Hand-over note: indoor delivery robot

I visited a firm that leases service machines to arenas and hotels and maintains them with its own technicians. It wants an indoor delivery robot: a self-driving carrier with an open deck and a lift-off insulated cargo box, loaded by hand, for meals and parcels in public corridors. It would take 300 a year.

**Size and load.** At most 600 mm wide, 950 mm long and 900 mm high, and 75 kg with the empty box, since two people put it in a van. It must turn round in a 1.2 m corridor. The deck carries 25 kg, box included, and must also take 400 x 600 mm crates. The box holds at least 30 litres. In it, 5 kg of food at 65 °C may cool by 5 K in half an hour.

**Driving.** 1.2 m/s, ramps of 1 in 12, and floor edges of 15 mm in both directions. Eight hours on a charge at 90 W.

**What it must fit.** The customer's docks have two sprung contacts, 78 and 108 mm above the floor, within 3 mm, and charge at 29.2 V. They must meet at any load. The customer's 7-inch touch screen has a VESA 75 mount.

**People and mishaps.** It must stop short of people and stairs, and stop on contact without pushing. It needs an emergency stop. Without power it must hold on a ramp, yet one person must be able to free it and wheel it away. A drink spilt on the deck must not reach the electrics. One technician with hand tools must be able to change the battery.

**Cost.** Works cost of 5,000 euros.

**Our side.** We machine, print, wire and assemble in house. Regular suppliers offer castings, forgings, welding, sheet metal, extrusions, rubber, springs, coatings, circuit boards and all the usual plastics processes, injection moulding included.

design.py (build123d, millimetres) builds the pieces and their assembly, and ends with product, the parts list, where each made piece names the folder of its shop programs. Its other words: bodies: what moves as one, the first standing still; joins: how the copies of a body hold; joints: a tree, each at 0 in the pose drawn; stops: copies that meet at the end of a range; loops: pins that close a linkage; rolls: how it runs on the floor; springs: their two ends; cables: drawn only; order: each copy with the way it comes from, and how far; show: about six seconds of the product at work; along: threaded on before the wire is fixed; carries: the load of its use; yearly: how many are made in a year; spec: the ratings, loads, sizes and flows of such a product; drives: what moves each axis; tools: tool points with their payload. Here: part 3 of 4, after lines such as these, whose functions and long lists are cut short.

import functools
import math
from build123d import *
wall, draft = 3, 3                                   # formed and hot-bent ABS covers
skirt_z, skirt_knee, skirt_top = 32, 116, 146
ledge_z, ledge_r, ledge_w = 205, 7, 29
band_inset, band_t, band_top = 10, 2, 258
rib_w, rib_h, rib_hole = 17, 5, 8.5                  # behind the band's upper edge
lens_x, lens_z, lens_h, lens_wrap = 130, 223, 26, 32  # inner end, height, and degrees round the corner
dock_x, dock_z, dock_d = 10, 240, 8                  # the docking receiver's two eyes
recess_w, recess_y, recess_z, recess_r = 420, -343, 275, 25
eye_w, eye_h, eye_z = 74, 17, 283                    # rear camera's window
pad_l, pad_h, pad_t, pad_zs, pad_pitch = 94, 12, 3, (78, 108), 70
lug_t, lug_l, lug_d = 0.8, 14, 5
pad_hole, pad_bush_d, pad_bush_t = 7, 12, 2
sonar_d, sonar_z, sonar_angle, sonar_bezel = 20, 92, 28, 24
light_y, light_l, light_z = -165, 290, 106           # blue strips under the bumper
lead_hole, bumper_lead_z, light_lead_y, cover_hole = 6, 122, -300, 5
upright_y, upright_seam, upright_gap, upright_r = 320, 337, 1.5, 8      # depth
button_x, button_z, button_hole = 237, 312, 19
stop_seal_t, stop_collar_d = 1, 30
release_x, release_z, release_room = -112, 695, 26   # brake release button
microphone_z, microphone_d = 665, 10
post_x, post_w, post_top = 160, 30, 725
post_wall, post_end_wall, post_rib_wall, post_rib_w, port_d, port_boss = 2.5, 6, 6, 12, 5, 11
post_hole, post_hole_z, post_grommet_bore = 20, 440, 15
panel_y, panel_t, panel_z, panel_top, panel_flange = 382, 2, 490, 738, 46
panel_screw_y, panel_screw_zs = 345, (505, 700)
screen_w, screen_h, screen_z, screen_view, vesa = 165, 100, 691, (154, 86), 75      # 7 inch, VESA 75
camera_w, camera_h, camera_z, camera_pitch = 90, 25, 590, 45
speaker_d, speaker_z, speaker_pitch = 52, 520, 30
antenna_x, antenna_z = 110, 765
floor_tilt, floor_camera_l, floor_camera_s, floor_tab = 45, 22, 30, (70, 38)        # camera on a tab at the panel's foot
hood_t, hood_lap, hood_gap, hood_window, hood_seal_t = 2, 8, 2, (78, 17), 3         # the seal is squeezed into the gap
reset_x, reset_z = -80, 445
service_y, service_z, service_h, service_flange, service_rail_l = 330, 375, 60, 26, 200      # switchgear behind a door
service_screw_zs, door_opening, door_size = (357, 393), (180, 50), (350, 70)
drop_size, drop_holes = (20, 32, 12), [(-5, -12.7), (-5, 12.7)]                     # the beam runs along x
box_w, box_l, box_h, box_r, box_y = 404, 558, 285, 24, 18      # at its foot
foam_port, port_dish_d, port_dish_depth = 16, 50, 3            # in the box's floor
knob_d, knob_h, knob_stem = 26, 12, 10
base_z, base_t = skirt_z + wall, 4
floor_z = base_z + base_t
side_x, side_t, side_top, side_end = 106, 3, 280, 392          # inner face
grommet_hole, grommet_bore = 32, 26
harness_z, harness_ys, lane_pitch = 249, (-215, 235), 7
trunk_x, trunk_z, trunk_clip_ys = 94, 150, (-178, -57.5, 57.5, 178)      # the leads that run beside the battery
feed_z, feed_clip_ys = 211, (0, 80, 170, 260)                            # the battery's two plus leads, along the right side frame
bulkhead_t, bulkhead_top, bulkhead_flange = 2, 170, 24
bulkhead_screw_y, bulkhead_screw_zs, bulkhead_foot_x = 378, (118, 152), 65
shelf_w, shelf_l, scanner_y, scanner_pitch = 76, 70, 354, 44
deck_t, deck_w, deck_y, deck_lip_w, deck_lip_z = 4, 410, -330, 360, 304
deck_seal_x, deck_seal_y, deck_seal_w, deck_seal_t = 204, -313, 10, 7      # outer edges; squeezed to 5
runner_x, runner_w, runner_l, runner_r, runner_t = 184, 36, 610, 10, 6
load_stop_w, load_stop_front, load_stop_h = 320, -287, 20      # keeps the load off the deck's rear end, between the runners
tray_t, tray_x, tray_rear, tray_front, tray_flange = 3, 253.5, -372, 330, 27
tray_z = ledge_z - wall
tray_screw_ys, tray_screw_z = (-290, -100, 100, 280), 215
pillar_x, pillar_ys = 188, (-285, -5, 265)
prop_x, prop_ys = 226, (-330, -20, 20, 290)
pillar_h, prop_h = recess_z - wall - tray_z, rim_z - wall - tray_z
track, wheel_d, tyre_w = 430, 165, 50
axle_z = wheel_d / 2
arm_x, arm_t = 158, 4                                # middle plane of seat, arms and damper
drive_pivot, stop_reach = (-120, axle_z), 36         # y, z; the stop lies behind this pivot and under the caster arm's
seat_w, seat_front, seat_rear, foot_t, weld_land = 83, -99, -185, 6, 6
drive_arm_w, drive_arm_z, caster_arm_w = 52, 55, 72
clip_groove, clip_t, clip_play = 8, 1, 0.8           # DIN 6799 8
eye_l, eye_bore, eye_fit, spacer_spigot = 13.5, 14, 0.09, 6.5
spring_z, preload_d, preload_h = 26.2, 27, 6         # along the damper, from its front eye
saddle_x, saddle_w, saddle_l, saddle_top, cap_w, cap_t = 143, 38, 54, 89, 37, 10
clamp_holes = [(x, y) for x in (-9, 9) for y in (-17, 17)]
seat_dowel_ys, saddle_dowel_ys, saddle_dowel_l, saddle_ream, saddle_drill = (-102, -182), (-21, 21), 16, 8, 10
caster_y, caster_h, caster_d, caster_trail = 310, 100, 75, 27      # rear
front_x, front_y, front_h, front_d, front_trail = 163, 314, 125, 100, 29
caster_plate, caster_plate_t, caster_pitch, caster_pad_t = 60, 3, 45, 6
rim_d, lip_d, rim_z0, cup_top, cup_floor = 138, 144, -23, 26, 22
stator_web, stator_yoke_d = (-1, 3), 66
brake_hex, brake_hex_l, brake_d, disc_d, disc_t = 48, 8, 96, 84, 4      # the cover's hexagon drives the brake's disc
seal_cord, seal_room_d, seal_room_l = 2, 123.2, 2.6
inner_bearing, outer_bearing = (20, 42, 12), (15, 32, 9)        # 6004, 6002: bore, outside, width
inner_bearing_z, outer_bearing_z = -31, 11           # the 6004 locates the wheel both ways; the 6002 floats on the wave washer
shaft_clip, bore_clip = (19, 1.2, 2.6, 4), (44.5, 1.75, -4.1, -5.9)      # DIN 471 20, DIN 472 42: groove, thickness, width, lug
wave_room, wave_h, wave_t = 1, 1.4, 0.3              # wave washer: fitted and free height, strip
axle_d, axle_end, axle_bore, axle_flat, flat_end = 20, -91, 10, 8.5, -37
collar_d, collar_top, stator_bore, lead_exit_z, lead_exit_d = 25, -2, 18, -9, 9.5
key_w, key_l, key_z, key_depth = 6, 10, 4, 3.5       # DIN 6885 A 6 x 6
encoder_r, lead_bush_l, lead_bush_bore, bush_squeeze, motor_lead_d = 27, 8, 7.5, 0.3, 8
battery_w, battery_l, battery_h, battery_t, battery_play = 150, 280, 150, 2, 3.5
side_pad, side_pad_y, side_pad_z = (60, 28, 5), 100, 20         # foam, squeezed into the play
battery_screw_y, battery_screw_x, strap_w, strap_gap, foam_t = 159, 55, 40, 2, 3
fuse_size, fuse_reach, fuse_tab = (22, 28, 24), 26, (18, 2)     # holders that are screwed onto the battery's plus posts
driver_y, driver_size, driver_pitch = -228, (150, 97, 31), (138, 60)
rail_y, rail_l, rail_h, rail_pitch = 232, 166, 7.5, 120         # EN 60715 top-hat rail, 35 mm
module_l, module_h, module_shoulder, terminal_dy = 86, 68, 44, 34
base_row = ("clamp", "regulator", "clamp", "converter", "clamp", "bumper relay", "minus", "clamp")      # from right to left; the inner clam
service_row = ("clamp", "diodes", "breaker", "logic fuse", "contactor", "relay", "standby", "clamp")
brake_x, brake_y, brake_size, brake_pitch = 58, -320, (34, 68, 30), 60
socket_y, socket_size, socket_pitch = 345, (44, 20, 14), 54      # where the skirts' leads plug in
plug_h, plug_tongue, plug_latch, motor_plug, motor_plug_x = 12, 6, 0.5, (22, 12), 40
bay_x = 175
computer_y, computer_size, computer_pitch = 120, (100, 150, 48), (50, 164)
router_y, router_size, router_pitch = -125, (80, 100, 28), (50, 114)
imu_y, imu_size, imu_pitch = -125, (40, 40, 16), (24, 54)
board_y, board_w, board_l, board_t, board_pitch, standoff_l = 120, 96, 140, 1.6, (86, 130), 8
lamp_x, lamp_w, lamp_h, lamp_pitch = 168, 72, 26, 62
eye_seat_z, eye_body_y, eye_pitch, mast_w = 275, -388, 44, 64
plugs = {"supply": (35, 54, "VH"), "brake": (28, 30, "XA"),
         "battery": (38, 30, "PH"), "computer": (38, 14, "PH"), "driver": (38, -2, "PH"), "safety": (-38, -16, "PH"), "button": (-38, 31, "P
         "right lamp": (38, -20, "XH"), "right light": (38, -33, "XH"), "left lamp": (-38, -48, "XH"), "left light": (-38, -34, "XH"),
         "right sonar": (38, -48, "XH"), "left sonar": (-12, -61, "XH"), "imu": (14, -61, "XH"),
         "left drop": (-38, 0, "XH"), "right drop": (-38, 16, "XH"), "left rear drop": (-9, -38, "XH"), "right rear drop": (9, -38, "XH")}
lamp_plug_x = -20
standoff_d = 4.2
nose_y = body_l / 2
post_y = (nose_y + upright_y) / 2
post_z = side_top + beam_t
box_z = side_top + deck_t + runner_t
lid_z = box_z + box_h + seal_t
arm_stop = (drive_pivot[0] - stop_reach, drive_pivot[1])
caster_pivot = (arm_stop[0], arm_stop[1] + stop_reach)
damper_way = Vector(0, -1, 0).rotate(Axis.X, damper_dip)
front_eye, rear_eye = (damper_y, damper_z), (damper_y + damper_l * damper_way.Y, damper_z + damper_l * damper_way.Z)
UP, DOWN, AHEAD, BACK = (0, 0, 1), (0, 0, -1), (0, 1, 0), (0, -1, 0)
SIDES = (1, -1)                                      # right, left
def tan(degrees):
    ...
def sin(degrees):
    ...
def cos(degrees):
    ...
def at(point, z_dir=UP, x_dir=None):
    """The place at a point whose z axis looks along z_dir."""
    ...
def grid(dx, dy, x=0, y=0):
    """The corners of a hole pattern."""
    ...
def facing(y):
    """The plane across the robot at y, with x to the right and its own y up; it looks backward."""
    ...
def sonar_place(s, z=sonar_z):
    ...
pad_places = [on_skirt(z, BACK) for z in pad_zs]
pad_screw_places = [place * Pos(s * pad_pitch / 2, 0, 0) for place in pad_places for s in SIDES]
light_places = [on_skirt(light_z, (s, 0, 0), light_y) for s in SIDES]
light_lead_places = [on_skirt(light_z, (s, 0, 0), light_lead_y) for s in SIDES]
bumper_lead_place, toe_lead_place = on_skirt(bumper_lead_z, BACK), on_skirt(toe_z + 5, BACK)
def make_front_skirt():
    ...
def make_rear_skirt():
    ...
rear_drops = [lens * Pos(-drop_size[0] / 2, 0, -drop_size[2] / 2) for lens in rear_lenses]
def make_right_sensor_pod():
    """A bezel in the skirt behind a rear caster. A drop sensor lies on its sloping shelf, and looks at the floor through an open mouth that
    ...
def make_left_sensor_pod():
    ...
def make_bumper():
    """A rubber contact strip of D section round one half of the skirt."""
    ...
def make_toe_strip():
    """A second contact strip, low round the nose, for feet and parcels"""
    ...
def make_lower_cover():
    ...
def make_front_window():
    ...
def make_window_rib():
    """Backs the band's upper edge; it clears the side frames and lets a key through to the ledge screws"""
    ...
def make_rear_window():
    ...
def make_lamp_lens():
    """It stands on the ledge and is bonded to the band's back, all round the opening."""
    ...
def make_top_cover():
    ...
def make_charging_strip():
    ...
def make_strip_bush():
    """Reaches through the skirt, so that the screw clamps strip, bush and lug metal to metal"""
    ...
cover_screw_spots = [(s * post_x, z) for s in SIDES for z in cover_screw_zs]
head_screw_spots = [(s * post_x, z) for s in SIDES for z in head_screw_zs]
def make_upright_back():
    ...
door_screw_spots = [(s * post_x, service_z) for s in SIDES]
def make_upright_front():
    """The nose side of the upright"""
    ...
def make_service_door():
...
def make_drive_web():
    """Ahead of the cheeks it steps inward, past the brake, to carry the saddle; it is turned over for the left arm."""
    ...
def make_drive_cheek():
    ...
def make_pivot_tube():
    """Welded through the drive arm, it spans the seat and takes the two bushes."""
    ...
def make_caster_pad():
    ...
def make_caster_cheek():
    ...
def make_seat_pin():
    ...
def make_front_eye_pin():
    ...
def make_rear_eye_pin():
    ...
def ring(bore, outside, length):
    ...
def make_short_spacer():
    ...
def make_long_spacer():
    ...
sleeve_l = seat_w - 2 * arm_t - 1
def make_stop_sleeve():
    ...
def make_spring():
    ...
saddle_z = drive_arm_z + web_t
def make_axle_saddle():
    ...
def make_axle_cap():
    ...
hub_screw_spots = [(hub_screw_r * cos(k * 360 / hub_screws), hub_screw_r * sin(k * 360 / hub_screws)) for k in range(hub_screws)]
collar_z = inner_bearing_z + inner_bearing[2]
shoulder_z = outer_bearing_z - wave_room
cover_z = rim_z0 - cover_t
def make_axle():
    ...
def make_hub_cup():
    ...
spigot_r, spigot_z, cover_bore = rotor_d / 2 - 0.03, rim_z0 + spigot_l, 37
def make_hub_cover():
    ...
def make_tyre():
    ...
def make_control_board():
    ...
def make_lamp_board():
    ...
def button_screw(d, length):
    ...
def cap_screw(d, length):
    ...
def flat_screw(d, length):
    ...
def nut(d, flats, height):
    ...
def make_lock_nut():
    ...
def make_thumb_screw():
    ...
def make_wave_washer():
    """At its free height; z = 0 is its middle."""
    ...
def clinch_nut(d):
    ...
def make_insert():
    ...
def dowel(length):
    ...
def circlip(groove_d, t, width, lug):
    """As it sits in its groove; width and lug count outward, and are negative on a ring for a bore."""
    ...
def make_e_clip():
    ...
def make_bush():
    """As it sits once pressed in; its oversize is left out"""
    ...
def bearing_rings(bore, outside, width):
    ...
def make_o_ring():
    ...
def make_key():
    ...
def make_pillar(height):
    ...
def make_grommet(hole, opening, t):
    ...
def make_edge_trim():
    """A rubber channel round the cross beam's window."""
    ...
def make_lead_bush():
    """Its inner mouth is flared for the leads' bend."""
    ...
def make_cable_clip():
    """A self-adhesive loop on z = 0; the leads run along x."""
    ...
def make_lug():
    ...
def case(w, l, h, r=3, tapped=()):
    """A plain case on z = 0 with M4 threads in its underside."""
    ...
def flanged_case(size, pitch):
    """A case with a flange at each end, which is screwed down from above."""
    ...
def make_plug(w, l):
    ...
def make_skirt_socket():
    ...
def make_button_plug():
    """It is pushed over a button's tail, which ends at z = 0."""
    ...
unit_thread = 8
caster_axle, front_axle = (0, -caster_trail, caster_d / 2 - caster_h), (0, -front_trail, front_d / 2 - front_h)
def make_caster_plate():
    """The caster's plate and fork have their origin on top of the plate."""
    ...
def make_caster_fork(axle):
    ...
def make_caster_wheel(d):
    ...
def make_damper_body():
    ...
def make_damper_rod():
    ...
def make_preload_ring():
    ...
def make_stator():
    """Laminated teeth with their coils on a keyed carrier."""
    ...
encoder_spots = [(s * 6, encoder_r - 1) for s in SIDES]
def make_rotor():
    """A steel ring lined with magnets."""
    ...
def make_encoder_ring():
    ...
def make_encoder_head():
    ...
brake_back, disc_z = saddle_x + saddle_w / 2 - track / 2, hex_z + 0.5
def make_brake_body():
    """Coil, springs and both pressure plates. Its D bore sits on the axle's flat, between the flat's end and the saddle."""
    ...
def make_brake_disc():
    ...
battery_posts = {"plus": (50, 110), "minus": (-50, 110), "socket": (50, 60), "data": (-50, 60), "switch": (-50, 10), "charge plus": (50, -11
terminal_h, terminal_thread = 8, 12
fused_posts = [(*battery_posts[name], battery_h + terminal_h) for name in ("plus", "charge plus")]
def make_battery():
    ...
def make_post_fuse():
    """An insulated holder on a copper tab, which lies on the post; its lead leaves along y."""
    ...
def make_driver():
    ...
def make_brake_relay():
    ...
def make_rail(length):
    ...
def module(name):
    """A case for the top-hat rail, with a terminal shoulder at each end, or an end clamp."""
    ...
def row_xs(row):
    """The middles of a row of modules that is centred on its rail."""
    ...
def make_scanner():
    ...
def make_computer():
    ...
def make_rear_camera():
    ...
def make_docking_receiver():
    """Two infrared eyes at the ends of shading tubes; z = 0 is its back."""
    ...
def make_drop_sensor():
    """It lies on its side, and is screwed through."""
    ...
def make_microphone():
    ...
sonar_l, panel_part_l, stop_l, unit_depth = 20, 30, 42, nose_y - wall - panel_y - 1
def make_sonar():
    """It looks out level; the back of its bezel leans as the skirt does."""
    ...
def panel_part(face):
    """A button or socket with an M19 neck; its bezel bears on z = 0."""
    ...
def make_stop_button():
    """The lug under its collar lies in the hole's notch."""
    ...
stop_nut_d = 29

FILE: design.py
def threads(male, d, pitch, runs):
    return [{"male": male, "d": d, "pitch": pitch, "from": list(a), "to": list(b)} for a, b in runs]


def tapped_below(spots):
    return threads(False, 4, 0.7, [((x, y, 0), (x, y, unit_thread)) for x, y in spots])


# ======== Places

TURN = Rot(0, 0, 180)
out = lambda s: (s, 0, 0)
hubs = [at((s * track / 2, 0, axle_z), out(s), UP) for s in SIDES]
dampers = [at((s * arm_x, *front_eye), damper_way, (1, 0, 0)) for s in SIDES]
front_casters = [Pos(s * front_x, front_y, front_h) for s in SIDES]
casters = [Pos(s * arm_x, -caster_y, caster_h) for s in SIDES]
ends = [TURN, Pos()]                                 # the bulkheads: rear, front
lamps = [at((s * lamp_x, tray_rear + tray_t - standoff_l, lens_z), BACK, out(s)) for s in SIDES]
board_z = tray_z - tray_t + standoff_l
battery_z = floor_z + battery_t
fuse_places = [Pos(0, 0, battery_z) * Pos(top) for top in fused_posts]
on_panel = lambda z: at((0, panel_y, z), AHEAD, (-1, 0, 0))
button_seat = lambda s: at((s * button_x, upright_y, button_z), BACK)
reset_seat = at((reset_x, nose_y, reset_z), AHEAD)
panel_seats = [button_seat(1), button_seat(-1), reset_seat, head_front_place * release_seat]
button_tails = [seat * Pos(0, 0, -panel_part_l) for seat in panel_seats] + [head_front_place * stop_seat * Pos(0, 0, -stop_l)]
lens_turned = Pos(0, 0, lens_z) * Rot(0, 180, 0) * Pos(0, 0, -lens_z)


def on_pin(s, spot, offset, way=1):
    """A place on a suspension pin, offset outward from the arms' middle plane; z looks outward, or inward with way = -1."""
    return at((s * (arm_x + offset), *spot), out(s * way), DOWN)


def cheeks(width):
    return [Pos(s * arm_x + x, 0, 0) for s in SIDES for x in (width / 2 - arm_t, -width / 2)]


def screws(spots, z, way=UP):
    return [at((x, y, z), way) for x, y in spots]


pin_seats = [(spot, seat_w) for spot in seat_pin_spots] + [(front_eye, drive_arm_w), (rear_eye, caster_arm_w)]
left = lambda spots: [(-x, y) for x, y in spots]
pillar_spots = [(s * pillar_x, y) for s in SIDES for y in pillar_ys]
prop_spots = [(s * prop_x, y) for s in SIDES for y in prop_ys]
live_screw_places = [pad_screw_places[2], pad_screw_places[1]]       # plus, minus
lugs = [p * at((0, 0, -wall - pad_bush_t), DOWN, out(-s)) for s, p in zip(SIDES, live_screw_places)]
base_rail, service_rail = Pos(0, rail_y, floor_z), at((0, service_y, service_z), AHEAD, (-1, 0, 0))
rail_places = [(name, Pos(x, 0, 0) * rail) for rail, row in ((base_rail, base_row), (service_rail, service_row)) for name, x in zip(row, row_xs(row))]
module_places = dict(rail_places)
on_rail = lambda name: module_places[name] * module(name)
side_pads = [at((s * (battery_w / 2 + battery_play), e * side_pad_y, floor_z + side_pad_z), out(-s), AHEAD) for s in SIDES for e in (-1, 1)]
side_pads += [at((0, e * (battery_l / 2 + battery_play), battery_z + battery_h / 4), (0, -e, 0), UP) for e in (-1, 1)]
unit_spots = computer_spots + router_spots + left(imu_spots)
clip_spots = [(trunk_clip_ys[0], axle_z), *[(y, trunk_z) for y in trunk_clip_ys]]
bulkhead_nut_spots = [(s, e * bulkhead_screw_y, z) for e in (-1, 1) for s in SIDES for z in bulkhead_screw_zs]

if __name__ == "__main__":
    once = lambda shape, places: [place * shape for place in places]
    inner_rings, outer_rings = bearing_rings(*inner_bearing), bearing_rings(*outer_bearing)
    assembly = Compound(children=[
        Pos(0, 0, base_z) * make_base_plate(),  # Base plate-1
        Pos() * make_right_side_frame(),  # Right side frame-1
        Pos() * make_left_side_frame(),  # Left side frame-1
        *once(clinch_nut(6), screws(side_screw_spots, base_z, DOWN)),  # Frame nut
        *once(button_screw(6, 12), screws(side_screw_spots, floor_z + side_t)),  # Frame screw
        *once(make_grommet(grommet_hole, grommet_bore, side_t), [at((s * side_x, y, z), out(s)) for s in SIDES for y, z in grommet_spots]),  # Grommet
        *once(make_cable_clip(), [at((s * side_x, y, z), out(-s), AHEAD) for s in SIDES for y, z in clip_spots]),  # Cable clip
        *once(make_cable_clip(), [at((side_x, y, feed_z), out(-1), AHEAD) for y in feed_clip_ys]),  # Cable clip
        *once(make_bulkhead(), ends),  # Bulkhead
        *once(clinch_nut(5), [at((s * (bulkhead_x - bulkhead_t), y, z), out(-s)) for s, y, z in bulkhead_nut_spots]),  # Bulkhead nut
        *once(button_screw(5, 10), [at((s * (side_x + side_t), y, z), out(s)) for s, y, z in bulkhead_nut_spots]),  # Bulkhead screw
        *once(button_screw(4, 6), screws(bulkhead_foot_spots, floor_z + bulkhead_t)),  # Bulkhead foot screw
        *once(make_bumper_carrier(), ends),  # Bumper carrier
        *once(clinch_nut(4), [p * at((x, side_end - bulkhead_t, z), BACK) for p in ends for x, z in carrier_spots]),  # Carrier nut
        *once(button_screw(4, 6), [p * at((x, side_end + bulkhead_t, z), AHEAD) for p in ends for x, z in carrier_spots]),  # Carrier screw
        *once(make_caster_bracket(), [front_casters[0], front_casters[1] * TURN]),  # Caster bracket
        *once(button_screw(6, 10), [at((s * side_x, y, z), out(-s)) for s in SIDES for y, z in bracket_spots]),  # Bracket screw
        *once(make_caster_plate(), front_casters),  # Front caster plate
        *once(make_caster_fork(front_axle), front_casters),  # Front caster fork
        *once(make_caster_wheel(front_d), [p * at(front_axle, out(1)) for p in front_casters]),  # Front caster wheel
        *once(make_caster_plate(), casters),  # Caster plate
        *once(make_caster_fork(caster_axle), casters),  # Caster fork
        *once(make_caster_wheel(caster_d), [p * at(caster_axle, out(1)) for p in casters]),  # Caster wheel
        *once(button_screw(6, 10), [p * at((x, y, -caster_plate_t), DOWN) for p in front_casters + casters for x, y in grid(caster_pitch, caster_pitch)]),  # Caster screw

        *once(make_seat_foot(), [Pos(s * arm_x, 0, floor_z) for s in SIDES]),  # Seat foot
        *once(make_seat_cheek(), cheeks(seat_w)),  # Seat cheek
        *once(button_screw(6, 10), screws(seat_screw_spots, base_z, DOWN)),  # Seat screw
        *once(dowel(base_t + foot_t), screws(seat_dowel_spots, base_z)),  # Seat dowel
        *once(make_drive_web(), [Pos(arm_x, 0, drive_arm_z), Pos(-arm_x, 0, saddle_z) * Rot(0, 180, 0)]),  # Drive web
        *once(make_drive_cheek(), cheeks(drive_arm_w)),  # Drive cheek
        *once(make_pivot_tube(), [on_pin(s, drive_pivot, -caster_arm_w / 2) for s in SIDES]),  # Pivot tube
        *once(make_caster_pad(), [Pos(s * arm_x, 0, caster_h) for s in SIDES]),  # Caster pad
        *once(make_caster_cheek(), cheeks(caster_arm_w)),  # Caster cheek
        *once(make_bush(), [on_pin(s, spot, e * caster_arm_w / 2, e) for s in SIDES for spot in (drive_pivot, caster_pivot) for e in (1, -1)]),  # Pivot bush
        *once(make_seat_pin(), [on_pin(s, spot, seat_w / 2) for s in SIDES for spot in seat_pin_spots]),  # Seat pin
        *once(make_front_eye_pin(), [on_pin(s, front_eye, drive_arm_w / 2) for s in SIDES]),  # Front eye pin
        *once(make_rear_eye_pin(), [on_pin(s, rear_eye, caster_arm_w / 2) for s in SIDES]),  # Rear eye pin
        *once(make_e_clip(), [on_pin(s, spot, -w / 2 - clip_play - 0.02, -1) for s in SIDES for spot, w in pin_seats]),  # Pin clip
        *once(make_short_spacer(), [on_pin(s, front_eye, e * eye_l / 2, e) for s in SIDES for e in (1, -1)]),  # Short spacer
        *once(make_long_spacer(), [on_pin(s, rear_eye, e * eye_l / 2, e) for s in SIDES for e in (1, -1)]),  # Long spacer
        *once(make_stop_sleeve(), [on_pin(s, arm_stop, -sleeve_l / 2) for s in SIDES]),  # Stop sleeve
        *once(make_damper_body(), dampers),  # Damper body
        *once(make_damper_rod(), dampers),  # Damper rod
        *once(make_spring(), [p * Pos(0, 0, spring_z) for p in dampers]),  # Suspension spring
        *once(make_preload_ring(), [p * Pos(0, 0, spring_z - preload_h) for p in dampers]),  # Preload ring
        *once(make_axle_saddle(), [Pos(s * saddle_x, 0, saddle_z) for s in SIDES]),  # Axle saddle
        *once(dowel(saddle_dowel_l), [Pos(s * saddle_x, y, drive_arm_z) for s in SIDES for y in saddle_dowel_ys]),  # Saddle dowel
        *once(make_axle_cap(), [Pos(s * saddle_x, 0, axle_z + axle_flat) for s in SIDES]),  # Axle cap
        *once(cap_screw(8, 45), screws([(s * saddle_x + x, y) for s in SIDES for x, y in clamp_holes], axle_z + axle_flat + cap_t)),  # Clamp screw

        *once(make_axle(), hubs),  # Axle
        *once(make_key(), [p * at((stator_bore / 2 - key_depth, 0, key_z), (1, 0, 0), UP) for p in hubs]),  # Stator key
        *once(make_lead_bush(), [p * at((collar_d / 2 - lead_bush_l + 0.5, 0, lead_exit_z), (1, 0, 0)) for p in hubs]),  # Lead bush
        *once(ring(motor_lead_d + 0.2, axle_bore + bush_squeeze, lead_bush_l), [p * Pos(0, 0, axle_end - 1) for p in hubs]),  # Axle bush
        *once(make_stator(), hubs),  # Hub motor stator
        *once(make_rotor(), hubs),  # Hub motor rotor
        *once(make_encoder_head(), hubs),  # Encoder head
        *once(cap_screw(3, 10), [p * Pos(x, y, stator_web[1]) for p in hubs for x, y in encoder_spots]),  # Encoder screw
        *once(make_encoder_ring(), [p * Pos(0, 0, spigot_z) for p in hubs]),  # Encoder ring
        *once(inner_rings[0], [p * Pos(0, 0, inner_bearing_z) for p in hubs]),  # Cover bearing inner ring
        *once(inner_rings[1], [p * Pos(0, 0, inner_bearing_z) for p in hubs]),  # Cover bearing outer ring
        *once(circlip(*shaft_clip), [p * Pos(0, 0, inner_bearing_z - shaft_clip[1]) for p in hubs]),  # Axle circlip
        *once(circlip(*bore_clip), [p * Pos(0, 0, collar_z) for p in hubs]),  # Cover circlip
        *once(outer_rings[0], [p * Pos(0, 0, outer_bearing_z) for p in hubs]),  # Cup bearing inner ring
        *once(outer_rings[1], [p * Pos(0, 0, outer_bearing_z) for p in hubs]),  # Cup bearing outer ring
        *once(make_wave_washer(), [p * Pos(0, 0, shoulder_z + wave_room / 2) * Rot(0, 0, 90) for p in hubs]),  # Wave washer
        *once(make_hub_cup(), hubs),  # Hub cup
        *once(make_hub_cover(), hubs),  # Hub cover
        *once(make_o_ring(), [p * Pos(0, 0, rim_z0 + seal_room_l / 2) for p in hubs]),  # Hub seal
        *once(flat_screw(4, 12), [p * at((x, y, cover_z), DOWN) for p in hubs for x, y in hub_screw_spots]),  # Hub screw
        *once(make_tyre(), hubs),  # Tyre
        *once(make_brake_body(), hubs),  # Brake body
        *once(make_brake_disc(), hubs),  # Brake disc

        Pos(0, 0, floor_z) * make_battery_tray(),  # Battery tray-1
        *once(button_screw(4, 6), screws(battery_screw_spots, battery_z)),  # Battery tray screw
        Pos(0, 0, battery_z) * make_battery(),  # Battery-1
        fuse_places[0] * make_post_fuse(),  # Fuse holder-1
        fuse_places[1] * make_post_fuse(),  # Charge fuse-1
        *once(button_screw(6, 12), [p * Pos(0, 0, fuse_tab[1]) for p in fuse_places]),  # Fuse screw
        Pos(0, 0, battery_z) * make_battery_strap(),  # Battery strap-1
        Pos(0, 0, battery_z + battery_h + strap_gap - foam_t) * case(strap_w - 4, battery_l - 60, foam_t),  # Battery pad-1
        *once(case(*side_pad), side_pads),  # Battery side pad
        *once(button_screw(4, 8), screws(strap_screw_spots, battery_z + battery_t)),  # Strap screw
        Pos(0, driver_y, floor_z) * make_driver(),  # Motor driver-1
        *once(button_screw(4, 8), screws(driver_screw_spots, floor_z + 3)),  # Driver screw
        *once(make_plug(*motor_plug), [Pos(s * motor_plug_x, driver_y - 28, floor_z + driver_size[2] + terminal_h) for s in SIDES]),  # Motor plug
        *once(make_brake_relay(), [Pos(s * brake_x, brake_y, floor_z) for s in SIDES]),  # Brake relay
        *once(button_screw(4, 8), screws(brake_screw_spots, floor_z + 3)),  # Relay screw
        base_rail * make_rail(rail_l),  # Mounting rail-1
        *once(button_screw(4, 6), [rail * Pos(s * rail_pitch / 2, 0, 1) for rail in (base_rail, service_rail) for s in SIDES]),  # Rail screw
        *once(module("clamp"), [place for name, place in rail_places if name == "clamp"]),  # End clamp
        on_rail("regulator"),  # Regulator-1
        on_rail("converter"),  # Converter-1
        on_rail("bumper relay"),  # Bumper relay-1
        on_rail("minus"),  # Terminal block-1
        *once(make_skirt_socket(), [p * Pos(0, socket_y, floor_z) for p in ends]),  # Skirt socket
        *once(button_screw(3, 8), screws(socket_screw_spots, floor_z + 3)),  # Socket screw
        *once(make_plug(*socket_size[:2]), [p * Pos(0, socket_y, floor_z + socket_size[2]) for p in ends]),  # Skirt plug
        Pos(0, scanner_y, bulkhead_top) * make_scanner(),  # Laser scanner-1

        *once(button_screw(4, 8), screws(shelf_spots, bulkhead_top - bulkhead_t, DOWN)),  # Shelf screw
        Pos() * make_camera_mast(),  # Camera mast-1
        *once(clinch_nut(4), screws(eye_mast_spots, bulkhead_top + bulkhead_t)),  # Mast nut
        *once(button_screw(4, 6), screws(eye_mast_spots, bulkhead_top - bulkhead_t, DOWN)),  # Mast screw
        Pos(0, eye_body_y, eye_seat_z) * make_rear_camera(),  # Rear camera-1
        *once(button_screw(4, 8), screws(eye_screw_spots, eye_seat_z - bulkhead_t, DOWN)),  # Rear camera screw
        at((0, eye_mast_y - bulkhead_t, dock_z), BACK, out(1)) * make_docking_receiver(),  # Docking receiver-1
        *once(button_screw(4, 8), [at((x, eye_mast_y, z), AHEAD) for x, z in dock_spots]),  # Receiver screw
        *once(make_drop_sensor(), front_drops + rear_drops),  # Drop sensor
        *once(button_screw(3, 16), [p * Pos(x, y, drop_size[2]) for p in front_drops + rear_drops for x, y in drop_holes]),  # Drop sensor screw

        Pos() * make_right_tray(),  # Right tray-1
        Pos() * make_left_tray(),  # Left tray-1
        *once(clinch_nut(5), [at((s * (side_x + side_t + tray_t), y, tray_screw_z), out(s)) for s in SIDES for y in tray_screw_ys]),  # Tray nut
        *once(button_screw(5, 10), [at((s * side_x, y, tray_screw_z), out(-s)) for s in SIDES for y in tray_screw_ys]),  # Tray screw
        *once(clinch_nut(4), screws(ledge_screw_spots, tray_z - tray_t, DOWN)),  # Ledge nut
        Pos(bay_x, computer_y, tray_z) * make_computer(),  # Computer-1
        Pos(bay_x, router_y, tray_z) * flanged_case(router_size, router_pitch),  # Router-1
        Pos(-bay_x, imu_y, tray_z) * flanged_case(imu_size, imu_pitch),  # Inertial sensor-1
        *once(clinch_nut(4), screws(unit_spots, tray_z - tray_t, DOWN)),  # Unit nut
        *once(button_screw(4, 10), screws(unit_spots, tray_z + 3)),  # Unit screw
        *once(make_pillar(pillar_h), screws(pillar_spots, tray_z)),  # Pillar
        *once(make_pillar(prop_h), screws(prop_spots, tray_z)),  # Rim pillar
        *once(button_screw(4, 10), screws(pillar_spots + prop_spots, tray_z - tray_t, DOWN)),  # Pillar screw
        *once(ring(3, standoff_d, standoff_l), screws(left(board_spots), tray_z - tray_t) + [p * Pos(e * lamp_pitch / 2, 0, -standoff_l) for p in lamps for e in (-1, 1)]),  # Standoff
        Pos(-bay_x, board_y, board_z) * make_control_board(),  # Control board-1
        *once(make_lamp_board(), lamps),  # Lamp board
        *once(button_screw(3, 8), screws(left(board_spots), board_z + board_t) + [p * Pos(e * lamp_pitch / 2, 0, board_t) for p in lamps for e in (-1, 1)]),  # Board screw

        Pos(0, post_y, side_top) * make_cross_beam(),  # Cross beam-1
        Pos(0, post_y, side_top) * make_edge_trim(),  # Edge trim-1
        *once(clinch_nut(6), screws(beam_screw_spots, side_top - side_t, DOWN)),  # Beam nut
        *once(cap_screw(6, 16), screws(beam_screw_spots, post_z)),  # Beam screw
        *once(make_post(), [Pos(s * post_x, post_y, post_z) for s in SIDES]),  # Post
        *once(cap_screw(6, 20), screws([(s * post_x + x, post_y + y) for s in SIDES for x, y in port_spots], side_top, DOWN)),  # Post screw
        *once(make_grommet(post_hole, post_grommet_bore, post_wall), [at((s * (post_x - post_w / 2 + post_wall), post_y, post_hole_z), out(-s)) for s in SIDES]),  # Post grommet
        Pos() * make_switch_panel(),  # Switch panel-1
        *once(clinch_nut(4), [at((x, service_y - panel_t, z), BACK) for x, z in service_rail_spots]),  # Rail nut
        service_rail * make_rail(service_rail_l),  # Service rail-1
        on_rail("diodes"),  # Charge diodes-1
        on_rail("breaker"),  # Main switch-1
        on_rail("logic fuse"),  # Logic fuse-1
        on_rail("contactor"),  # Contactor-1
        on_rail("relay"),  # Safety relay-1
        on_rail("standby"),  # Standby supply-1
        Pos() * make_screen_panel(),  # Screen panel-1
        *once(button_screw(4, 8), [at((s * (panel_x - panel_t), panel_screw_y, z), out(-s)) for s in SIDES for z in service_screw_zs + panel_screw_zs]),  # Panel screw
        on_panel(screen_z) * case(screen_w, screen_h, unit_depth, 4, grid(vesa, vesa)),  # Touch screen-1
        on_panel(camera_z) * case(camera_w, camera_h, unit_depth, 12, [(x, 0) for x, _ in camera_spots]),  # Depth camera-1
        on_panel(speaker_z) * case(speaker_d, speaker_d, unit_depth, 12, [(x, 0) for x, _ in speaker_spots]),  # Speaker-1
        *once(button_screw(4, 8), [at((x, panel_y - panel_t, z), BACK) for x, z in screen_spots + camera_spots + speaker_spots]),  # Screen screw
        floor_camera_place * case(floor_camera_l, camera_w, camera_h, 3, floor_camera_spots),  # Floor camera-1
        *once(button_screw(4, 8), [floor_camera_place * at((x, y, -panel_t), DOWN) for x, y in floor_camera_spots]),  # Tab screw

        Pos() * make_rear_skirt(),  # Rear skirt-1
        TURN * make_front_skirt(),  # Front skirt-1
        *once(button_screw(4, 8), screws(skirt_screw_spots, skirt_z, DOWN)),  # Skirt screw
        *once(make_bumper(), [Pos(), TURN]),  # Bumper
        TURN * make_toe_strip(),  # Toe strip-1
        *once(make_charging_strip(), pad_places),  # Charging strip
        *once(flat_screw(3, 16), [p * Pos(0, 0, pad_t) for p in pad_screw_places]),  # Strip screw
        *once(make_strip_bush(), [p * Pos(0, 0, -wall - pad_bush_t) for p in pad_screw_places]),  # Strip bush
        *once(make_lock_nut(), [p * at((0, 0, -wall - pad_bush_t), DOWN) for p in pad_screw_places[::3]] + [p * Pos(0, 0, lug_t) for p in lugs]),  # Strip nut
        *once(make_lug(), lugs),  # Strip lug
        *once(make_sonar(), [sonar_place(s) for s in SIDES]),  # Sonar
        Pos() * make_right_sensor_pod(),  # Right sensor pod-1
        Pos() * make_left_sensor_pod(),  # Left sensor pod-1
        *once(make_insert(), [p * Pos(x, y) for p in rear_drops for x, y in drop_holes]),  # Pod insert
        *once(case(light_l, 12, 5, 2), light_places),  # Light strip
        *once(make_lower_cover(), [Pos(), TURN]),  # Lower cover
        *once(button_screw(4, 10), screws(ledge_screw_spots, ledge_z)),  # Ledge screw
        Pos() * make_rear_window(),  # Rear window-1
        TURN * make_front_window(),  # Front window-1
        *once(make_window_rib(), [p * Pos(0, 0, band_top - rib_h) for p in (Pos(), TURN)]),  # Window rib
        Pos() * make_lamp_lens(),  # Right lamp lens-1
        lens_turned * make_lamp_lens(),  # Left lamp lens-1
        Pos() * make_top_cover(),  # Top cover-1
        *once(button_screw(4, 10), screws(pillar_spots, recess_z)),  # Top cover screw
        Pos(0, 0, side_top) * make_deck(),  # Deck-1
        Pos(0, 0, side_top - deck_seal_t) * make_deck_seal(),  # Deck seal-1
        *once(clinch_nut(5), screws(deck_screw_spots, side_top - side_t, DOWN)),  # Deck nut
        *once(flat_screw(5, 10), screws(deck_screw_spots, side_top + deck_t)),  # Deck screw
        *once(make_runner(), [Pos(s * runner_x, 0, side_top + deck_t) for s in SIDES]),  # Runner
        Pos(0, load_stop_front, side_top + deck_t) * make_load_stop(),  # Load stop-1

        Pos() * make_upright_back(),  # Upright back-1
        facing(upright_y).location * make_upright_seal(),  # Upright seal-1
        Pos() * make_upright_front(),  # Upright front-1
        Pos() * make_camera_hood(),  # Camera hood-1
        floor_lens * Pos(0, 0, hood_gap - hood_seal_t) * make_hood_seal(),  # Hood seal-1
        *once(button_screw(4, 10), [at((x, y, z), way) for y, way in ((upright_y, BACK), (nose_y, AHEAD)) for x, z in cover_screw_spots]),  # Upright screw
        button_seat(-1) * panel_part(2.5),  # Power button-1
        button_seat(1) * panel_part(-3),  # Charge socket-1
        reset_seat * panel_part(2.5),  # Reset button-1
        panel_seats[3] * panel_part(2.5),  # Brake release button-1
        *once(nut(button_hole, 22, 3), [seat * at((0, 0, -wall), DOWN) for seat in panel_seats]),  # Panel nut
        *once(make_button_plug(), button_tails),  # Button plug
        at((0, nose_y, service_z), AHEAD, out(-1)) * make_service_door(),  # Service door-1
        *once(make_thumb_screw(), [at((x, nose_y + wall, z), AHEAD) for x, z in door_screw_spots]),  # Thumb screw
        head_back_place * make_head_back(),  # Head back-1
        head_back_place * microphone_seat * make_microphone(),  # Microphone-1
        head_front_place * make_head_front(),  # Head front-1
        *once(button_screw(4, 10), [at((x, y, z), way) for y, way in ((upright_y, BACK), (nose_y, AHEAD)) for x, z in head_screw_spots]),  # Head screw
        *once(case(100, 20, 1), [at((s * antenna_x, upright_y + wall, antenna_z), AHEAD, out(1)) for s in SIDES]),  # Antenna
        head_front_place * stop_seat * make_stop_button(),  # Stop button-1
        head_front_place * stop_seat * ring(22, stop_collar_d, stop_seal_t),  # Stop button seal-1
        head_front_place * stop_seat * at((0, 0, -wall), DOWN) * ring(22, stop_nut_d, 5),  # Stop button nut-1

        Pos(0, box_y, box_z) * make_box(),  # Cargo box-1
        Pos(0, box_y, box_z) * foam_core(box_form, foam_port_place, foam_port),  # Box foam-1
        Pos(0, box_y, box_z) * foam_port_place * make_port_plug(),  # Port plug-1
        Pos(0, box_y, lid_z) * make_lid(),  # Box lid-1
        Pos(0, box_y, lid_z) * foam_core(lid_form, knob_seat, knob_stem),  # Lid foam-1
        Pos(0, box_y, box_z + box_h) * make_lid_seal(),  # Lid seal-1
        Pos(0, box_y, lid_z) * knob_seat * make_vent_knob(),  # Vent knob-1
    ])


# ======== Harness

def cable(d, finish, *corners, arm=None, on_arm=0):
    """Straight runs through the corners, joined by bends of a good three diameters' radius; the first on_arm points ride on the body arm."""
    corners = [Vector(c) for c in corners]
    ways = [(b - a).normalized() for a, b in zip(corners, corners[1:])]
    points = [(corners[0], ways[0])]
    for corner, a, b in zip(corners[1:], ways, ways[1:]):
        reach = 3.3 * d * tan(a.get_angle(b) / 2)
        points += [(corner - a * reach, a), (corner + b * reach, b)]
    points.append((corners[-1], ways[-1]))
    return {"d": d, "finish": finish, "through": [[arm if k < on_arm else "frame", [round(c, 1) for c in p], [round(c, 3) for c in way]] for k, (p, way) in enumerate(points)]}


def rise(foot, z):
    """From a terminal straight up to a height."""
    return [tuple(foot), (foot[0], foot[1], z)]


def drop(z, foot):
    return rise(foot, z)[::-1]


def link(a, b, z):
    """From one terminal to another, by way of a height."""
    return [*rise(a, z), *drop(z, b)]


def spot(place, x=0, y=0, z=0):
    return tuple((place * Pos(x, y, z)).position)


def terminal(name, end, dx=0, row=0):
    """On the front (1) or rear (-1) shoulder of a module in the base; row 1 is the inner one."""
    return spot(module_places[name], dx, end * (terminal_dy - lane_pitch * row), module_shoulder)


def service(name, end, dx=0, row=0):
    """On the upper (1) or lower (-1) end of a module behind the service door; row 0 is the rearmost."""
    return spot(module_places[name], -dx, end * module_l / 2, 18 + lane_pitch * row)


def skirt_plug(end, x, y=0):
    """On top of the front (1) or rear (-1) skirt's plug; y counts outward."""
    return x, end * (socket_y + y), floor_z + socket_size[2] + plug_h


def from_socket(end, x, z, reach=17):
    """Out of a skirt's socket toward the battery, and up to a height."""
    y = socket_y - socket_size[1] / 2
    return [(x, end * y, floor_z + 6), *rise((x, end * (y - reach), floor_z + 6), z)]


def trunk(s, dx, dz):
    """One lane through the clips of a side frame, from front to rear."""
    return [(s * (trunk_x + 6.5 * dx), e * (trunk_clip_ys[-1] + 20), trunk_z + lane_pitch * dz) for e in (1, -1)]


def from_service(foot, lane, z, y):
    """From a module behind the service door, back over the scanner at a height, and down into a lane."""
    x, _, low = lane[0]
    return [*rise(foot, z), (x, y, z), (x, y, low), lane[1]]


def from_fuse(k, dx, x):
    """From the main (0) or the charge fuse (1) on the battery, through the right side frame's clips, and up toward the cross beam's window at x."""
    start, lane = spot(fuse_places[k], 0, fuse_reach + fuse_size[1] / 2, fuse_size[2] / 2), trunk_x + dx
    return [start, (start[0], start[1] + 14, feed_z), (lane, start[1] + 52, feed_z), (lane, feed_clip_ys[-1] + 20, feed_z), (x, 318, high_z)]


def past_clamp(s, z):
    """In the channel in front of the service rail's right (1) or left (-1) end clamp."""
    return s * row_xs(service_row)[0], service_y + 42, z


def brake_terminal(s, dx, dy):
    return s * (brake_x + dx), brake_y + dy, floor_z + brake_size[2]


def post(name):
    return *battery_posts[name], battery_z + battery_h + terminal_h


def driver_terminal(x, end):
    return x, driver_y + end * 28, floor_z + driver_size[2] + terminal_h


def plug(name):
    return plugs[name][0] - bay_x, plugs[name][1] + board_y, board_z + board_t + 7


def gate(k, dy, dz, *xs):
    """Points on one lane through the rear (0) or front (1) grommets of the side frames."""
    return [(x, harness_ys[k] + lane_pitch * dy, harness_z + lane_pitch * dz) for x in xs]


def from_board(name, k, dy, dz, x):
    """From a plug of the control board through the left side frame, on to x."""
    return [*rise(plug(name), harness_z + lane_pitch * dz), *[(-165 + 5 * dy, 15, harness_z + lane_pitch * dz)] * (k == 0), *gate(k, dy, dz, -140 + 5 * dy * (k == 0), x)]


def motor_leads(s, name):
    """Motor and brake of one side: through the side frame's middle window, and free from there to the clip behind the arm's pivot."""
    x, y, z, brake_z = s * trunk_x, driver_y - 28, axle_z + 50, axle_z + brake_d / 2 - 10
    motor_top = (s * motor_plug_x, y, driver_terminal(0, -1)[2] + plug_h)
    return [cable(motor_lead_d, BLACK, (s * (track / 2 + sheath_end), 0, axle_z), (x, 0, axle_z), (x, -200, axle_z), (x, y, z), *drop(z, motor_top), arm=f"{name} drive arm", on_arm=3),
            cable(3, BLACK, (s * (track / 2 + brake_back), 0, brake_z), (x + 7 * s, 0, brake_z), (x + 7 * s, -140, axle_z + 7), (x + 7 * s, brake_y + 15, axle_z + 7),
                  *drop(axle_z + 7, brake_terminal(s, 10, 15)), arm=f"{name} drive arm", on_arm=3)]


def hub_leads(hub, name):
    """The motor lead's five members, each at its place in the bundle: three phases of 1.5 mm2, seven cores for Hall sensors and thermistor, four screened ones for the encoder."""
    leads = []
    for k, d in enumerate((2.1, 2.4, 2.8, 2.1, 2.1)):
        a, b = 2.3 * cos(36 + 72 * k), 2.3 * sin(36 + 72 * k)
        z = lead_exit_z - a
        way = [(22, b, z), (20, 21, z), (10, encoder_r, z)] if k == 1 else [(stator_yoke_d / 2, b, z)]
        leads.append(cable(d, BLACK, *[spot(hub, *c) for c in ((a, b, sheath_end), (a, b, z), *way)], arm=f"{name} drive arm", on_arm=9))
    return leads


def tail_leads(s, name):
    """Sonar, floor light, tail lamp and rear drop sensor of one side, to the control board."""
    sonar, light, lamp, sensor = sonar_place(s), light_lead_places[s < 0], lamps[s < 0], rear_drops[s < 0]
    home = lambda what, dy, dz, x: from_board(f"{name} {what}", 0, dy, dz, x)[::-1]
    lamp_way = home("lamp", -1, 0, 140) if s > 0 else [(-212, 20, harness_z), *drop(harness_z, plug("left lamp"))]
    behind = spot(sensor, -23, 0, drop_size[2] / 2)
    return [cable(3, GREY, spot(sonar, z=-sonar_l), spot(sonar, z=-sonar_l - 12), (s * 100, -374, sonar_z), *drop(sonar_z, skirt_plug(-1, s * 17, 5))),
            cable(3, GREY, spot(light), spot(light, z=-18), (s * 228, -362, 108), (s * 160, -366, 108), (s * 120, -368, 98), *drop(98, skirt_plug(-1, s * 17, -4))),
            cable(3, GREY, *from_socket(-1, s * 19, harness_z - lane_pitch), *home("sonar", -s, -1, s * 19)),
            cable(3, GREY, *from_socket(-1, s * 14, harness_z - lane_pitch * (s > 0)), *home("light", 0, -(s > 0), s * 14)),
            cable(2, GREY, spot(lamp, lamp_plug_x, 0, board_t + 6), spot(lamp, lamp_plug_x, 0, 16), spot(lamp, -50, 0, 16), (s * 120, -345, harness_z), (s * 160, -270, harness_z), *lamp_way),
            cable(3, GREY, spot(sensor, -drop_size[0] / 2, 0, drop_size[2] / 2), behind, (s * 124, -382, 98), *drop(98, skirt_plug(-1, s * 11, 7))),
            cable(3, GREY, *from_socket(-1, s * 4, harness_z + lane_pitch * (s > 0)), *home("rear drop", 1, int(s > 0), s * 4))]


def front_drop_lead(s):
    sensor, x = front_drops[s < 0], s * 196
    behind = spot(sensor, -24, 0, drop_size[2] / 2)
    home = [(x, 250, low_z), *from_board("right drop", 1, 1, -1, 150)[::-1]] if s > 0 else drop(low_z, plug("left drop"))
    return cable(3, GREY, spot(sensor, -drop_size[0] / 2, 0, drop_size[2] / 2), behind, (x, 342, behind[2]), (x, 342, low_z), *home)


def from_button(k, dz, x, y):
    """From the plug of the charge socket (0) or the power button (1), down beside the post and back under the upright's edge."""
    start = spot(Pos(0, 0, dz) * button_tails[k], z=-plug_h)
    return [start, (start[0], y, start[2]), (x, y, start[2] - 10), (x, y, low_z), (x, 290, low_z)]


def upright_lead(start, dx, dy, dz, port_x):
    """From a unit on the screen panel, or a height on it, down the right post to the computer."""
    x, y = post_x + dx, post_y + dy
    first = start if isinstance(start, list) else [(0, panel_y, start), (0, y - 8, start), (70 + 4 * dx, y - 8, start - 25), (70 + 4 * dx, y, post_hole_z + dz)]
    return cable(3.5, BLACK, *first, (x, y, post_hole_z + dz), (x, y, 262 + dz), (x, 290, 262 + dz), (port_x, computer_front + 20, 238), (port_x, computer_front, 238))


RED, BLUE, BLACK, GREY, YELLOW = "red plastic", "blue plastic", "black rubber", "grey plastic", "yellow plastic"
computer_front, computer_rear, port_z = computer_y + computer_size[1] / 2, computer_y - computer_size[1] / 2, tray_z + 14
router_front, router_rear, scanner_rear = router_y + router_size[1] / 2, router_y - router_size[1] / 2, (scanner_y - 30, bulkhead_top + 19)
stop_tail, reset_tail = ([spot(button_tails[k], z=-plug_h - reach) for reach in (0, 10.5)] for k in (4, 2))
release_tail = lambda dx, z: [spot(button_tails[3], dx, 0, -plug_h), *rise(spot(button_tails[3], dx, 0, -plug_h - 22), z)]
lug_tails = [[spot(p, x, 0, lug_d / 2) for x in (lug_l, lug_l + 13)] for p in lugs]
floor_tail = [spot(floor_camera_place, -floor_camera_l / 2 - reach, 38, camera_h / 2) for reach in (0, 20)]
bumper_y, toe_lead = -bumper_lead_place.position.Y, spot(TURN * toe_lead_place)
sheath_end = lead_exit_z - 11
low_z, high_z = 264, 271                             # the two levels at which leads pass from the upright into the base

# Rails:   battery 25.6 V (29.2 V on charge), 30 Ah, 60 A through its own protection -> 40 A fuse on its plus post -> 32 A main switch behind the service door (6 mm2)
#          drive rail, 30 A peak: main switch -> contactor -> motor driver (6 mm2)
#          logic rail, 7 A at most: main switch -> 8 A fuse -> converter and regulator;  the main switch is fed from below, contactor and 8 A fuse from above
#          24 V, 3 A from the regulator: safety relay, bumper relay, all coils, standby supply, control board with its lamps
#          24 V, 2 A from the standby supply: both brakes and the release button; its own 14 Wh hold the brakes off for an hour with battery, fuses or regulator dead
#          12 V, 5 A from the converter: computer, router, scanner;  5 V, 1 A and 3.3 V are made on the control board
#          the power button's first pole wakes the battery's management board, its second asks the control board to shut down
# Motors:  each hub's phases (15 A peak), Hall sensors, thermistor and encoder share one 8 mm lead, which plugs into its channel of the driver
# Brakes:  spring-applied, 8 N m a wheel; a 1 in 12 ramp asks 3. A brake relay that is pulled in powers its brake off; dropped, it lets the brake on and shorts the phases
#          coil circuit, in series: control board's brake switch -> safety relay -> driver's brake contact -> both brake relays. Each of the three applies both brakes:
#          the board when parked, at a drop, or when CAN or its watchdog times out; the safety relay on a stop; the driver on any fault or without power
#          the driver's isolated enable input is fed from the board's brake switch too, through its own contact of the safety relay, so the bridges are off before the relays short the phases;
#          the board starts the drives by CAN 0.1 s after it has closed that switch
#          the release button feeds the coils from the standby supply only while it is held; its break contact trips the safety relay, so the drive is dead until reset
# Stop:    stop button, release button and the bumper relay's first channel (both bumpers and the toe strip) lie in series in the safety relay's loop
#          it locks both channels of the driver, drops the contactor and both brake relays, reports to the control board, and stays out until the reset button is pressed
#          the control board's safety lead has the relay's signal contact on cores 1 and 2; cores 3 and 4 run on to the contactor's mirror contact, which tells of a welded contactor
#          the scanner's field output -> the bumper relay's second channel -> the driver's quick stop, which halts both wheels without the computer
# Inputs:  control board: sonars, four drop sensors, inertial sensor, power button; CAN to driver, battery and computer
#          computer: scanner and router by Ethernet; screen, speaker, microphone, docking receiver and three cameras by USB
# Speed:   1.2 m/s ahead, where a stop takes 300 mm; the driver is set to 0.1 m/s in reverse
# Outputs: control board: the brake relays' coils with the driver's enable, two tail lamps and two floor lights
# Charge:  strips and socket, each through its own diode, so that neither is ever live from within -> 15 A fuse on the battery's charge post (2.5 mm2)
# Plugs:   each skirt's leads end in one keyed plug; motors, buttons and boards are plugged too. USB, Ethernet and antenna plugs are left out
#          on the control board: supply VH 2, brake relays XA 2, lamps and lights XH 2, sonars and drop sensors XH 3, inertial sensor XH 4, power button PH 2, CAN PH 3, safety relay and contactor PH 4
# Red and blue power leads are single cores; the others hold all the cores of their circuit
cables = [
    cable(5, RED, *from_fuse(0, -4, service("breaker", -1)[0]), *drop(high_z, service("breaker", -1, 0, 1))),
    cable(5, RED, *link(service("breaker", 1), service("contactor", 1), 438)),
    cable(5, RED, *from_service(service("contactor", -1, 0, 1), trunk(-1, 0, 1), high_z, 284), *drop(trunk_z, driver_terminal(-48, 1))),
    cable(5, BLUE, *link(post("minus"), terminal("minus", -1), 222)),
    cable(5, BLUE, *rise(terminal("minus", 1), trunk_z - lane_pitch), *trunk(-1, 0, -1), *drop(trunk_z - 20, driver_terminal(-36, 1))),
    cable(3.5, RED, *link(service("breaker", 1, 7, 1), service("logic fuse", 1, 0, 3), 431)),
    cable(2.5, RED, *link(service("logic fuse", -1, 0, 3), terminal("converter", 1, 0), high_z)),
    cable(2.5, BLUE, *link(terminal("minus", 1, 0, 1), terminal("converter", 1, -18, 1), 100)),
    cable(3.5, BLACK, *link(terminal("converter", 1, 20, 1), terminal("regulator", 1, -10, 1), 100)),
    cable(3, BLACK, *link(terminal("regulator", -1, -10), terminal("bumper relay", -1, 7), 100)),
    cable(3.5, BLACK, *link(terminal("regulator", 1, 4), service("relay", -1, 6, 3), low_z)),
    cable(3.5, BLACK, *from_board("supply", 1, -1, -1, 60), *drop(harness_z - lane_pitch, terminal("regulator", -1, 8))),
    cable(3.5, BLACK, *rise(terminal("converter", 1, 20), harness_z - lane_pitch), *gate(1, 0, -1, 70, 140), (140, harness_ys[1], port_z), (140, computer_front, port_z)),
    cable(3, BLACK, *rise(terminal("converter", -1, 15, 1), trunk_z + lane_pitch), *trunk(1, -1, 1), *gate(0, 1, -1, 88, 140), (140, harness_ys[0] + lane_pitch, port_z), (140, router_rear, port_z)),
    cable(3, BLACK, *rise(terminal("converter", 1, 8), scanner_rear[1]), (0, 295, scanner_rear[1]), (0, *scanner_rear)),
    *[lead for s, hub, name in zip(SIDES, hubs, ("right", "left")) for lead in (*motor_leads(s, name), *hub_leads(hub, name), *tail_leads(s, name), front_drop_lead(s))],
    cable(3, YELLOW, *stop_tail, (*stop_tail[1][:2], post_top + 20), (-post_x, post_y, post_top + 20), (-post_x, post_y, post_hole_z), (-125, post_y, post_hole_z), *drop(post_hole_z - 6, service("relay", 1, -6))),
    cable(3, YELLOW, *reset_tail, *drop(reset_z, service("relay", 1, 0, 2))),
    cable(2.5, YELLOW, *link(service("relay", 1, 0), service("contactor", 1, -12), 430)),
    cable(3, YELLOW, *from_board("brake", 1, 1, 0, -20), (-20, 300, harness_z + lane_pitch), *drop(harness_z + lane_pitch, service("relay", -1, 0, 2))),
    cable(3, YELLOW, *link(driver_terminal(9, -1), brake_terminal(1, -8, -15), 95)),
    cable(3, YELLOW, *link(terminal("bumper relay", 1, 2, 1), service("relay", -1, 6), harness_z + lane_pitch)),
    cable(3, BLACK, *link(service("relay", -1, -7, 3), service("standby", -1, 6, 3), 318)),
    cable(3, YELLOW, *release_tail(-4, 474), *drop(474, service("relay", 1, 6, 1))),
    cable(3, BLACK, *release_tail(0, 467), *drop(467, service("standby", 1, -10))),
    cable(3, YELLOW, *release_tail(4, 455), (release_x - 4, 351, 428), *from_service(past_clamp(-1, 428), trunk(-1, 1, 0), low_z - lane_pitch, 299),
          (-100, brake_y + 15, trunk_z - lane_pitch), *drop(trunk_z - lane_pitch, brake_terminal(-1, 8, 0))),
    cable(3, YELLOW, *from_service(service("relay", -1, 0, 1), trunk(-1, -1, 1), low_z, 276), *drop(trunk_z + 20, driver_terminal(-8, 1))),
    cable(3, BLACK, *from_service(service("standby", -1, -18, 3), trunk(-1, 1, 1), low_z, 292), (-100, brake_y, trunk_z), *drop(trunk_z, brake_terminal(-1, 8, -15))),
    cable(3, YELLOW, *link(brake_terminal(1, -8, 0), brake_terminal(-1, -8, 0), 85)),
    *[cable(5, BLACK, *link(driver_terminal(s * 20, -1), brake_terminal(s, -6, 15), 105)) for s in SIDES],
    *[cable(3, YELLOW, (0, e * bumper_y, bumper_lead_z), *drop(bumper_lead_z, skirt_plug(e, 0, -4))) for e in (-1, 1)],
    cable(3, YELLOW, toe_lead, (0, 385, toe_lead[2]), (0, 370, 84), *drop(84, skirt_plug(1, 0, 4))),
    cable(3, YELLOW, *from_socket(1, -10, 110), *drop(110, terminal("bumper relay", 1, 6))),
    cable(3, YELLOW, *from_socket(-1, 0, trunk_z - lane_pitch, 24), *trunk(-1, 1, -1)[::-1], *drop(trunk_z - 25, terminal("bumper relay", -1, -6))),
    cable(3, YELLOW, (-12, *scanner_rear), (-12, 295, scanner_rear[1]), *drop(scanner_rear[1], terminal("bumper relay", 1, -4))),
    cable(3, YELLOW, *rise(terminal("bumper relay", -1), trunk_z - lane_pitch), *trunk(-1, -1, -1), *drop(trunk_z - lane_pitch, driver_terminal(-20, 1))),
    cable(3, GREY, *from_board("safety", 1, 1, 1, -62), *drop(harness_z + lane_pitch, service("relay", -1, -6))),
    cable(2.5, GREY, *link(service("relay", -1, -6), service("contactor", -1, -12, 1), 318)),
    cable(3, GREY, *from_board("battery", 1, -1, 1, battery_posts["data"][0]), *drop(harness_z + lane_pitch, post("data"))),
    cable(3, GREY, *from_board("computer", 1, 0, 0, 160), (160, harness_ys[1], port_z), (160, computer_front, port_z)),
    cable(3, GREY, *from_board("driver", 0, 0, 1, 0), *drop(harness_z + lane_pitch, driver_terminal(0, -1))),
    cable(3, GREY, *rise(plug("imu"), 238), (-bay_x, -40, 238), (-bay_x, imu_y + 50, tray_z + 8), (-bay_x, imu_y + imu_size[1] / 2, tray_z + 8)),
    cable(3, GREY, *from_button(1, 2, -201, 377), *drop(low_z, plug("button"))),
    cable(3, GREY, *from_button(1, -2, -206, 383), *gate(1, 0, 1, -215, battery_posts["switch"][0] + 12), *drop(harness_z + lane_pitch, post("switch"))),
    cable(4.5, BLUE, (12, *scanner_rear), (12, 295, scanner_rear[1]), *gate(1, 1, 0, 50, 205), (205, computer_front + 20, 238), (205, computer_front, 238)),
    cable(4.5, BLUE, (205, computer_rear, port_z), (205, router_front, port_z)),
    cable(3, BLACK, (0, eye_body_y + 11, eye_z), (0, -362, eye_z), (75, -362, eye_z), (75, -362, harness_z + lane_pitch), *gate(0, -1, 1, 75, 170), (170, -40, harness_z + lane_pitch), (170, 10, port_z), (170, computer_rear, port_z)),
    cable(3, BLACK, *rise((0, eye_mast_y - 14, dock_z - 10), 205), (65, eye_mast_y - 4, 205), (65, -280, harness_z), *gate(0, 0, 0, 65, 163), (163, -40, harness_z), (163, 10, port_z), (163, computer_rear, port_z)),
    upright_lead(screen_z, 8, 0, 4, 175), upright_lead(camera_z, 4, 4, 0, 167), upright_lead(speaker_z, 4, -4, 0, 156), upright_lead([*floor_tail, (105, post_y, post_hole_z - 4)], 0, 0, -4, 148),
    *[cable(2, BLACK, (s * antenna_x, upright_y + wall + 1, antenna_z), (s * antenna_x, post_y - 16, antenna_z), (post_x + 3 * s, post_y - 16, post_top + 25), (post_x + 3 * s, post_y - 16, 254), (150 + 5 * s, 230, 258),
            (150 + 5 * s, 0, 258), (150 + 5 * s, router_front + 25, port_z), (150 + 5 * s, router_front, port_z)) for s in SIDES],
    cable(2, BLACK, (0, upright_y + wall + 5, microphone_z), (0, post_y - 24, microphone_z), (100, post_y - 24, post_top + 22), (post_x, post_y - 24, post_top + 22), (post_x, post_y - 24, low_z),
          (post_x, 290, low_z), (182, computer_front + 20, 238), (182, computer_front, 238)),
    *[cable(3.5, colour, foot, bend, *drop(bend[2], skirt_plug(-1, bend[0], 2))) for (foot, bend), colour in zip(lug_tails, (RED, BLUE))],
    cable(3.5, RED, *from_service(service("diodes", -1, 8), trunk(1, 0, 0), high_z, 284), *from_socket(-1, 8, trunk_z, 24)[::-1]),
    cable(3.5, BLUE, *from_socket(-1, -8, 225, 24), *drop(225, post("charge minus"))),
    cable(3.5, RED, *from_button(0, 2, 201, 377), *gate(1, 1, 1, 208, 61), *drop(harness_z + lane_pitch, service("diodes", -1, -8))),
    cable(3.5, BLUE, *from_button(0, -2, 206, 383), *gate(1, 0, 1, 215, 58), *drop(harness_z + lane_pitch, post("socket"))),
    cable(3.5, RED, *from_fuse(1, 4, past_clamp(1, 0)[0]), past_clamp(1, high_z), past_clamp(1, 432), *drop(432, service("diodes", 1, 0, 1))),
]


# ======== The product

def some(name, count, block=0):
    """The copies of a piece that belong to one side or group: the block-th run of count."""
    return [f"{name}-{block * count + k + 1}" for k in range(count)]


def put(copies, way=None, travel=40):
    copies = [copies] if isinstance(copies, str) else copies
    return {"put": copies, "from": [round(c, 5) for c in way], "travel": travel} if way is not None else {"put": copies}


def group(name, *steps):
    return {"group": name, "steps": list(steps)}


def made(material, finish, folder=None, **more):
    return {"material": material, "finish": finish, **({"folder": folder} if folder else {}), **more}


def unit(name, grams, finish="black plastic", material="ABS", **more):
    return {"bought": name, "grams": grams, "finish": finish, "material": material, **more}

def caster(k, name="Caster"):
    return [f"{name} {part}-{k + 1}" for part in ("plate", "fork", "wheel")]


STEEL, SHEET, FRAME_GREY, WHITE, DARK = "mild steel S235", "aluminium 5052-H32", "#55585c paint", "#ecebea plastic", "#38363a plastic"
CASTER, DAMPER = "swivel caster 75 mm, polyurethane wheel, 60 x 60 plate, 40 kg", "oil damper 125 mm between eyes when extended, 20 mm stroke, with rebound buffer"
FRONT_CASTER = "swivel caster 100 mm, polyurethane wheel, 60 x 60 plate, 60 kg"
BRAKE = "spring-applied holding brake 8 N m, 24 V 18 W to lift and 5 W to hold off"
MOTOR = "frameless outer-rotor hub motor 24 V 200 W, 27 slots, 30 poles, with Hall sensors and thermistor"
pieces = {
    **{name: made("structural steel S355", FRAME_GREY) for name in ("Base plate", "Right side frame", "Left side frame")},
    **{name: made(STEEL, FRAME_GREY) for name in ("Bulkhead", "Bumper carrier", "Cross beam", "Camera mast", "Battery strap")},
    **{name: made(STEEL, "zinc steel") for name in ("Caster bracket", "Seat foot", "Seat cheek", "Drive web", "Drive cheek", "Pivot tube", "Caster pad", "Caster cheek", "Axle cap")},
    **{name: made(SHEET, "aluminium") for name in ("Right tray", "Left tray", "Deck", "Screen panel", "Switch panel", "Battery tray")},
    **{name: made("steel C45", "zinc steel") for name in ("Seat pin", "Front eye pin", "Rear eye pin", "Axle")},
    **{name: made("acetal (POM)", "white plastic") for name in ("Short spacer", "Long spacer", "Vent knob")},
    **{name: made("ABS", WHITE) for name in ("Lower cover", "Top cover", "Upright back", "Upright front", "Service door")},
    **{name: made("ABS", DARK) for name in ("Rear skirt", "Front skirt", "Head back", "Head front", "Window rib")},
    **{name: made("PC", "#2a2526 plastic") for name in ("Rear window", "Front window")},       # smoked
    **{name: made("PA12", "#1c1c1f plastic") for name in ("Right sensor pod", "Left sensor pod", "Camera hood")},
    "Right lamp lens": made("acrylic", "#e0142a plastic", "lamp_lens"), "Left lamp lens": made("acrylic", "#33242a plastic", "lamp_lens"),
    "Stop sleeve": made("TPU", "black rubber"), "Runner": made("rubber EPDM", "black rubber"), "Load stop": made("rubber EPDM", "black rubber"), "Tyre": made("rubber NR", "grey rubber"),
    "Suspension spring": made("spring steel", "blackened steel"), "Axle saddle": made("aluminium 6061-T6", "aluminium"), "Post": made("aluminium 6063-T6", "aluminium"),
    "Hub cup": made("aluminium A356", "aluminium"), "Hub cover": made("aluminium 6061-T6", "aluminium"), "Charging strip": made("copper", "nickel"),
    "Control board": made("FR4", "green plastic"), "Lamp board": made("FR4", "green plastic"),
    "Strip bush": made("brass C360", "nickel"), "Deck seal": made("foam", "grey rubber"), "Upright seal": made("foam", "grey rubber"), "Hood seal": made("foam", "black rubber"),
    "Cargo box": made("HDPE", "#c8380f plastic"), "Box lid": made("HDPE", "#e5871a plastic"), "Lid seal": made("silicone", "white rubber"),
}
for piece_name, entry in pieces.items():
    entry.setdefault("folder", piece_name.lower().replace(" ", "_"))
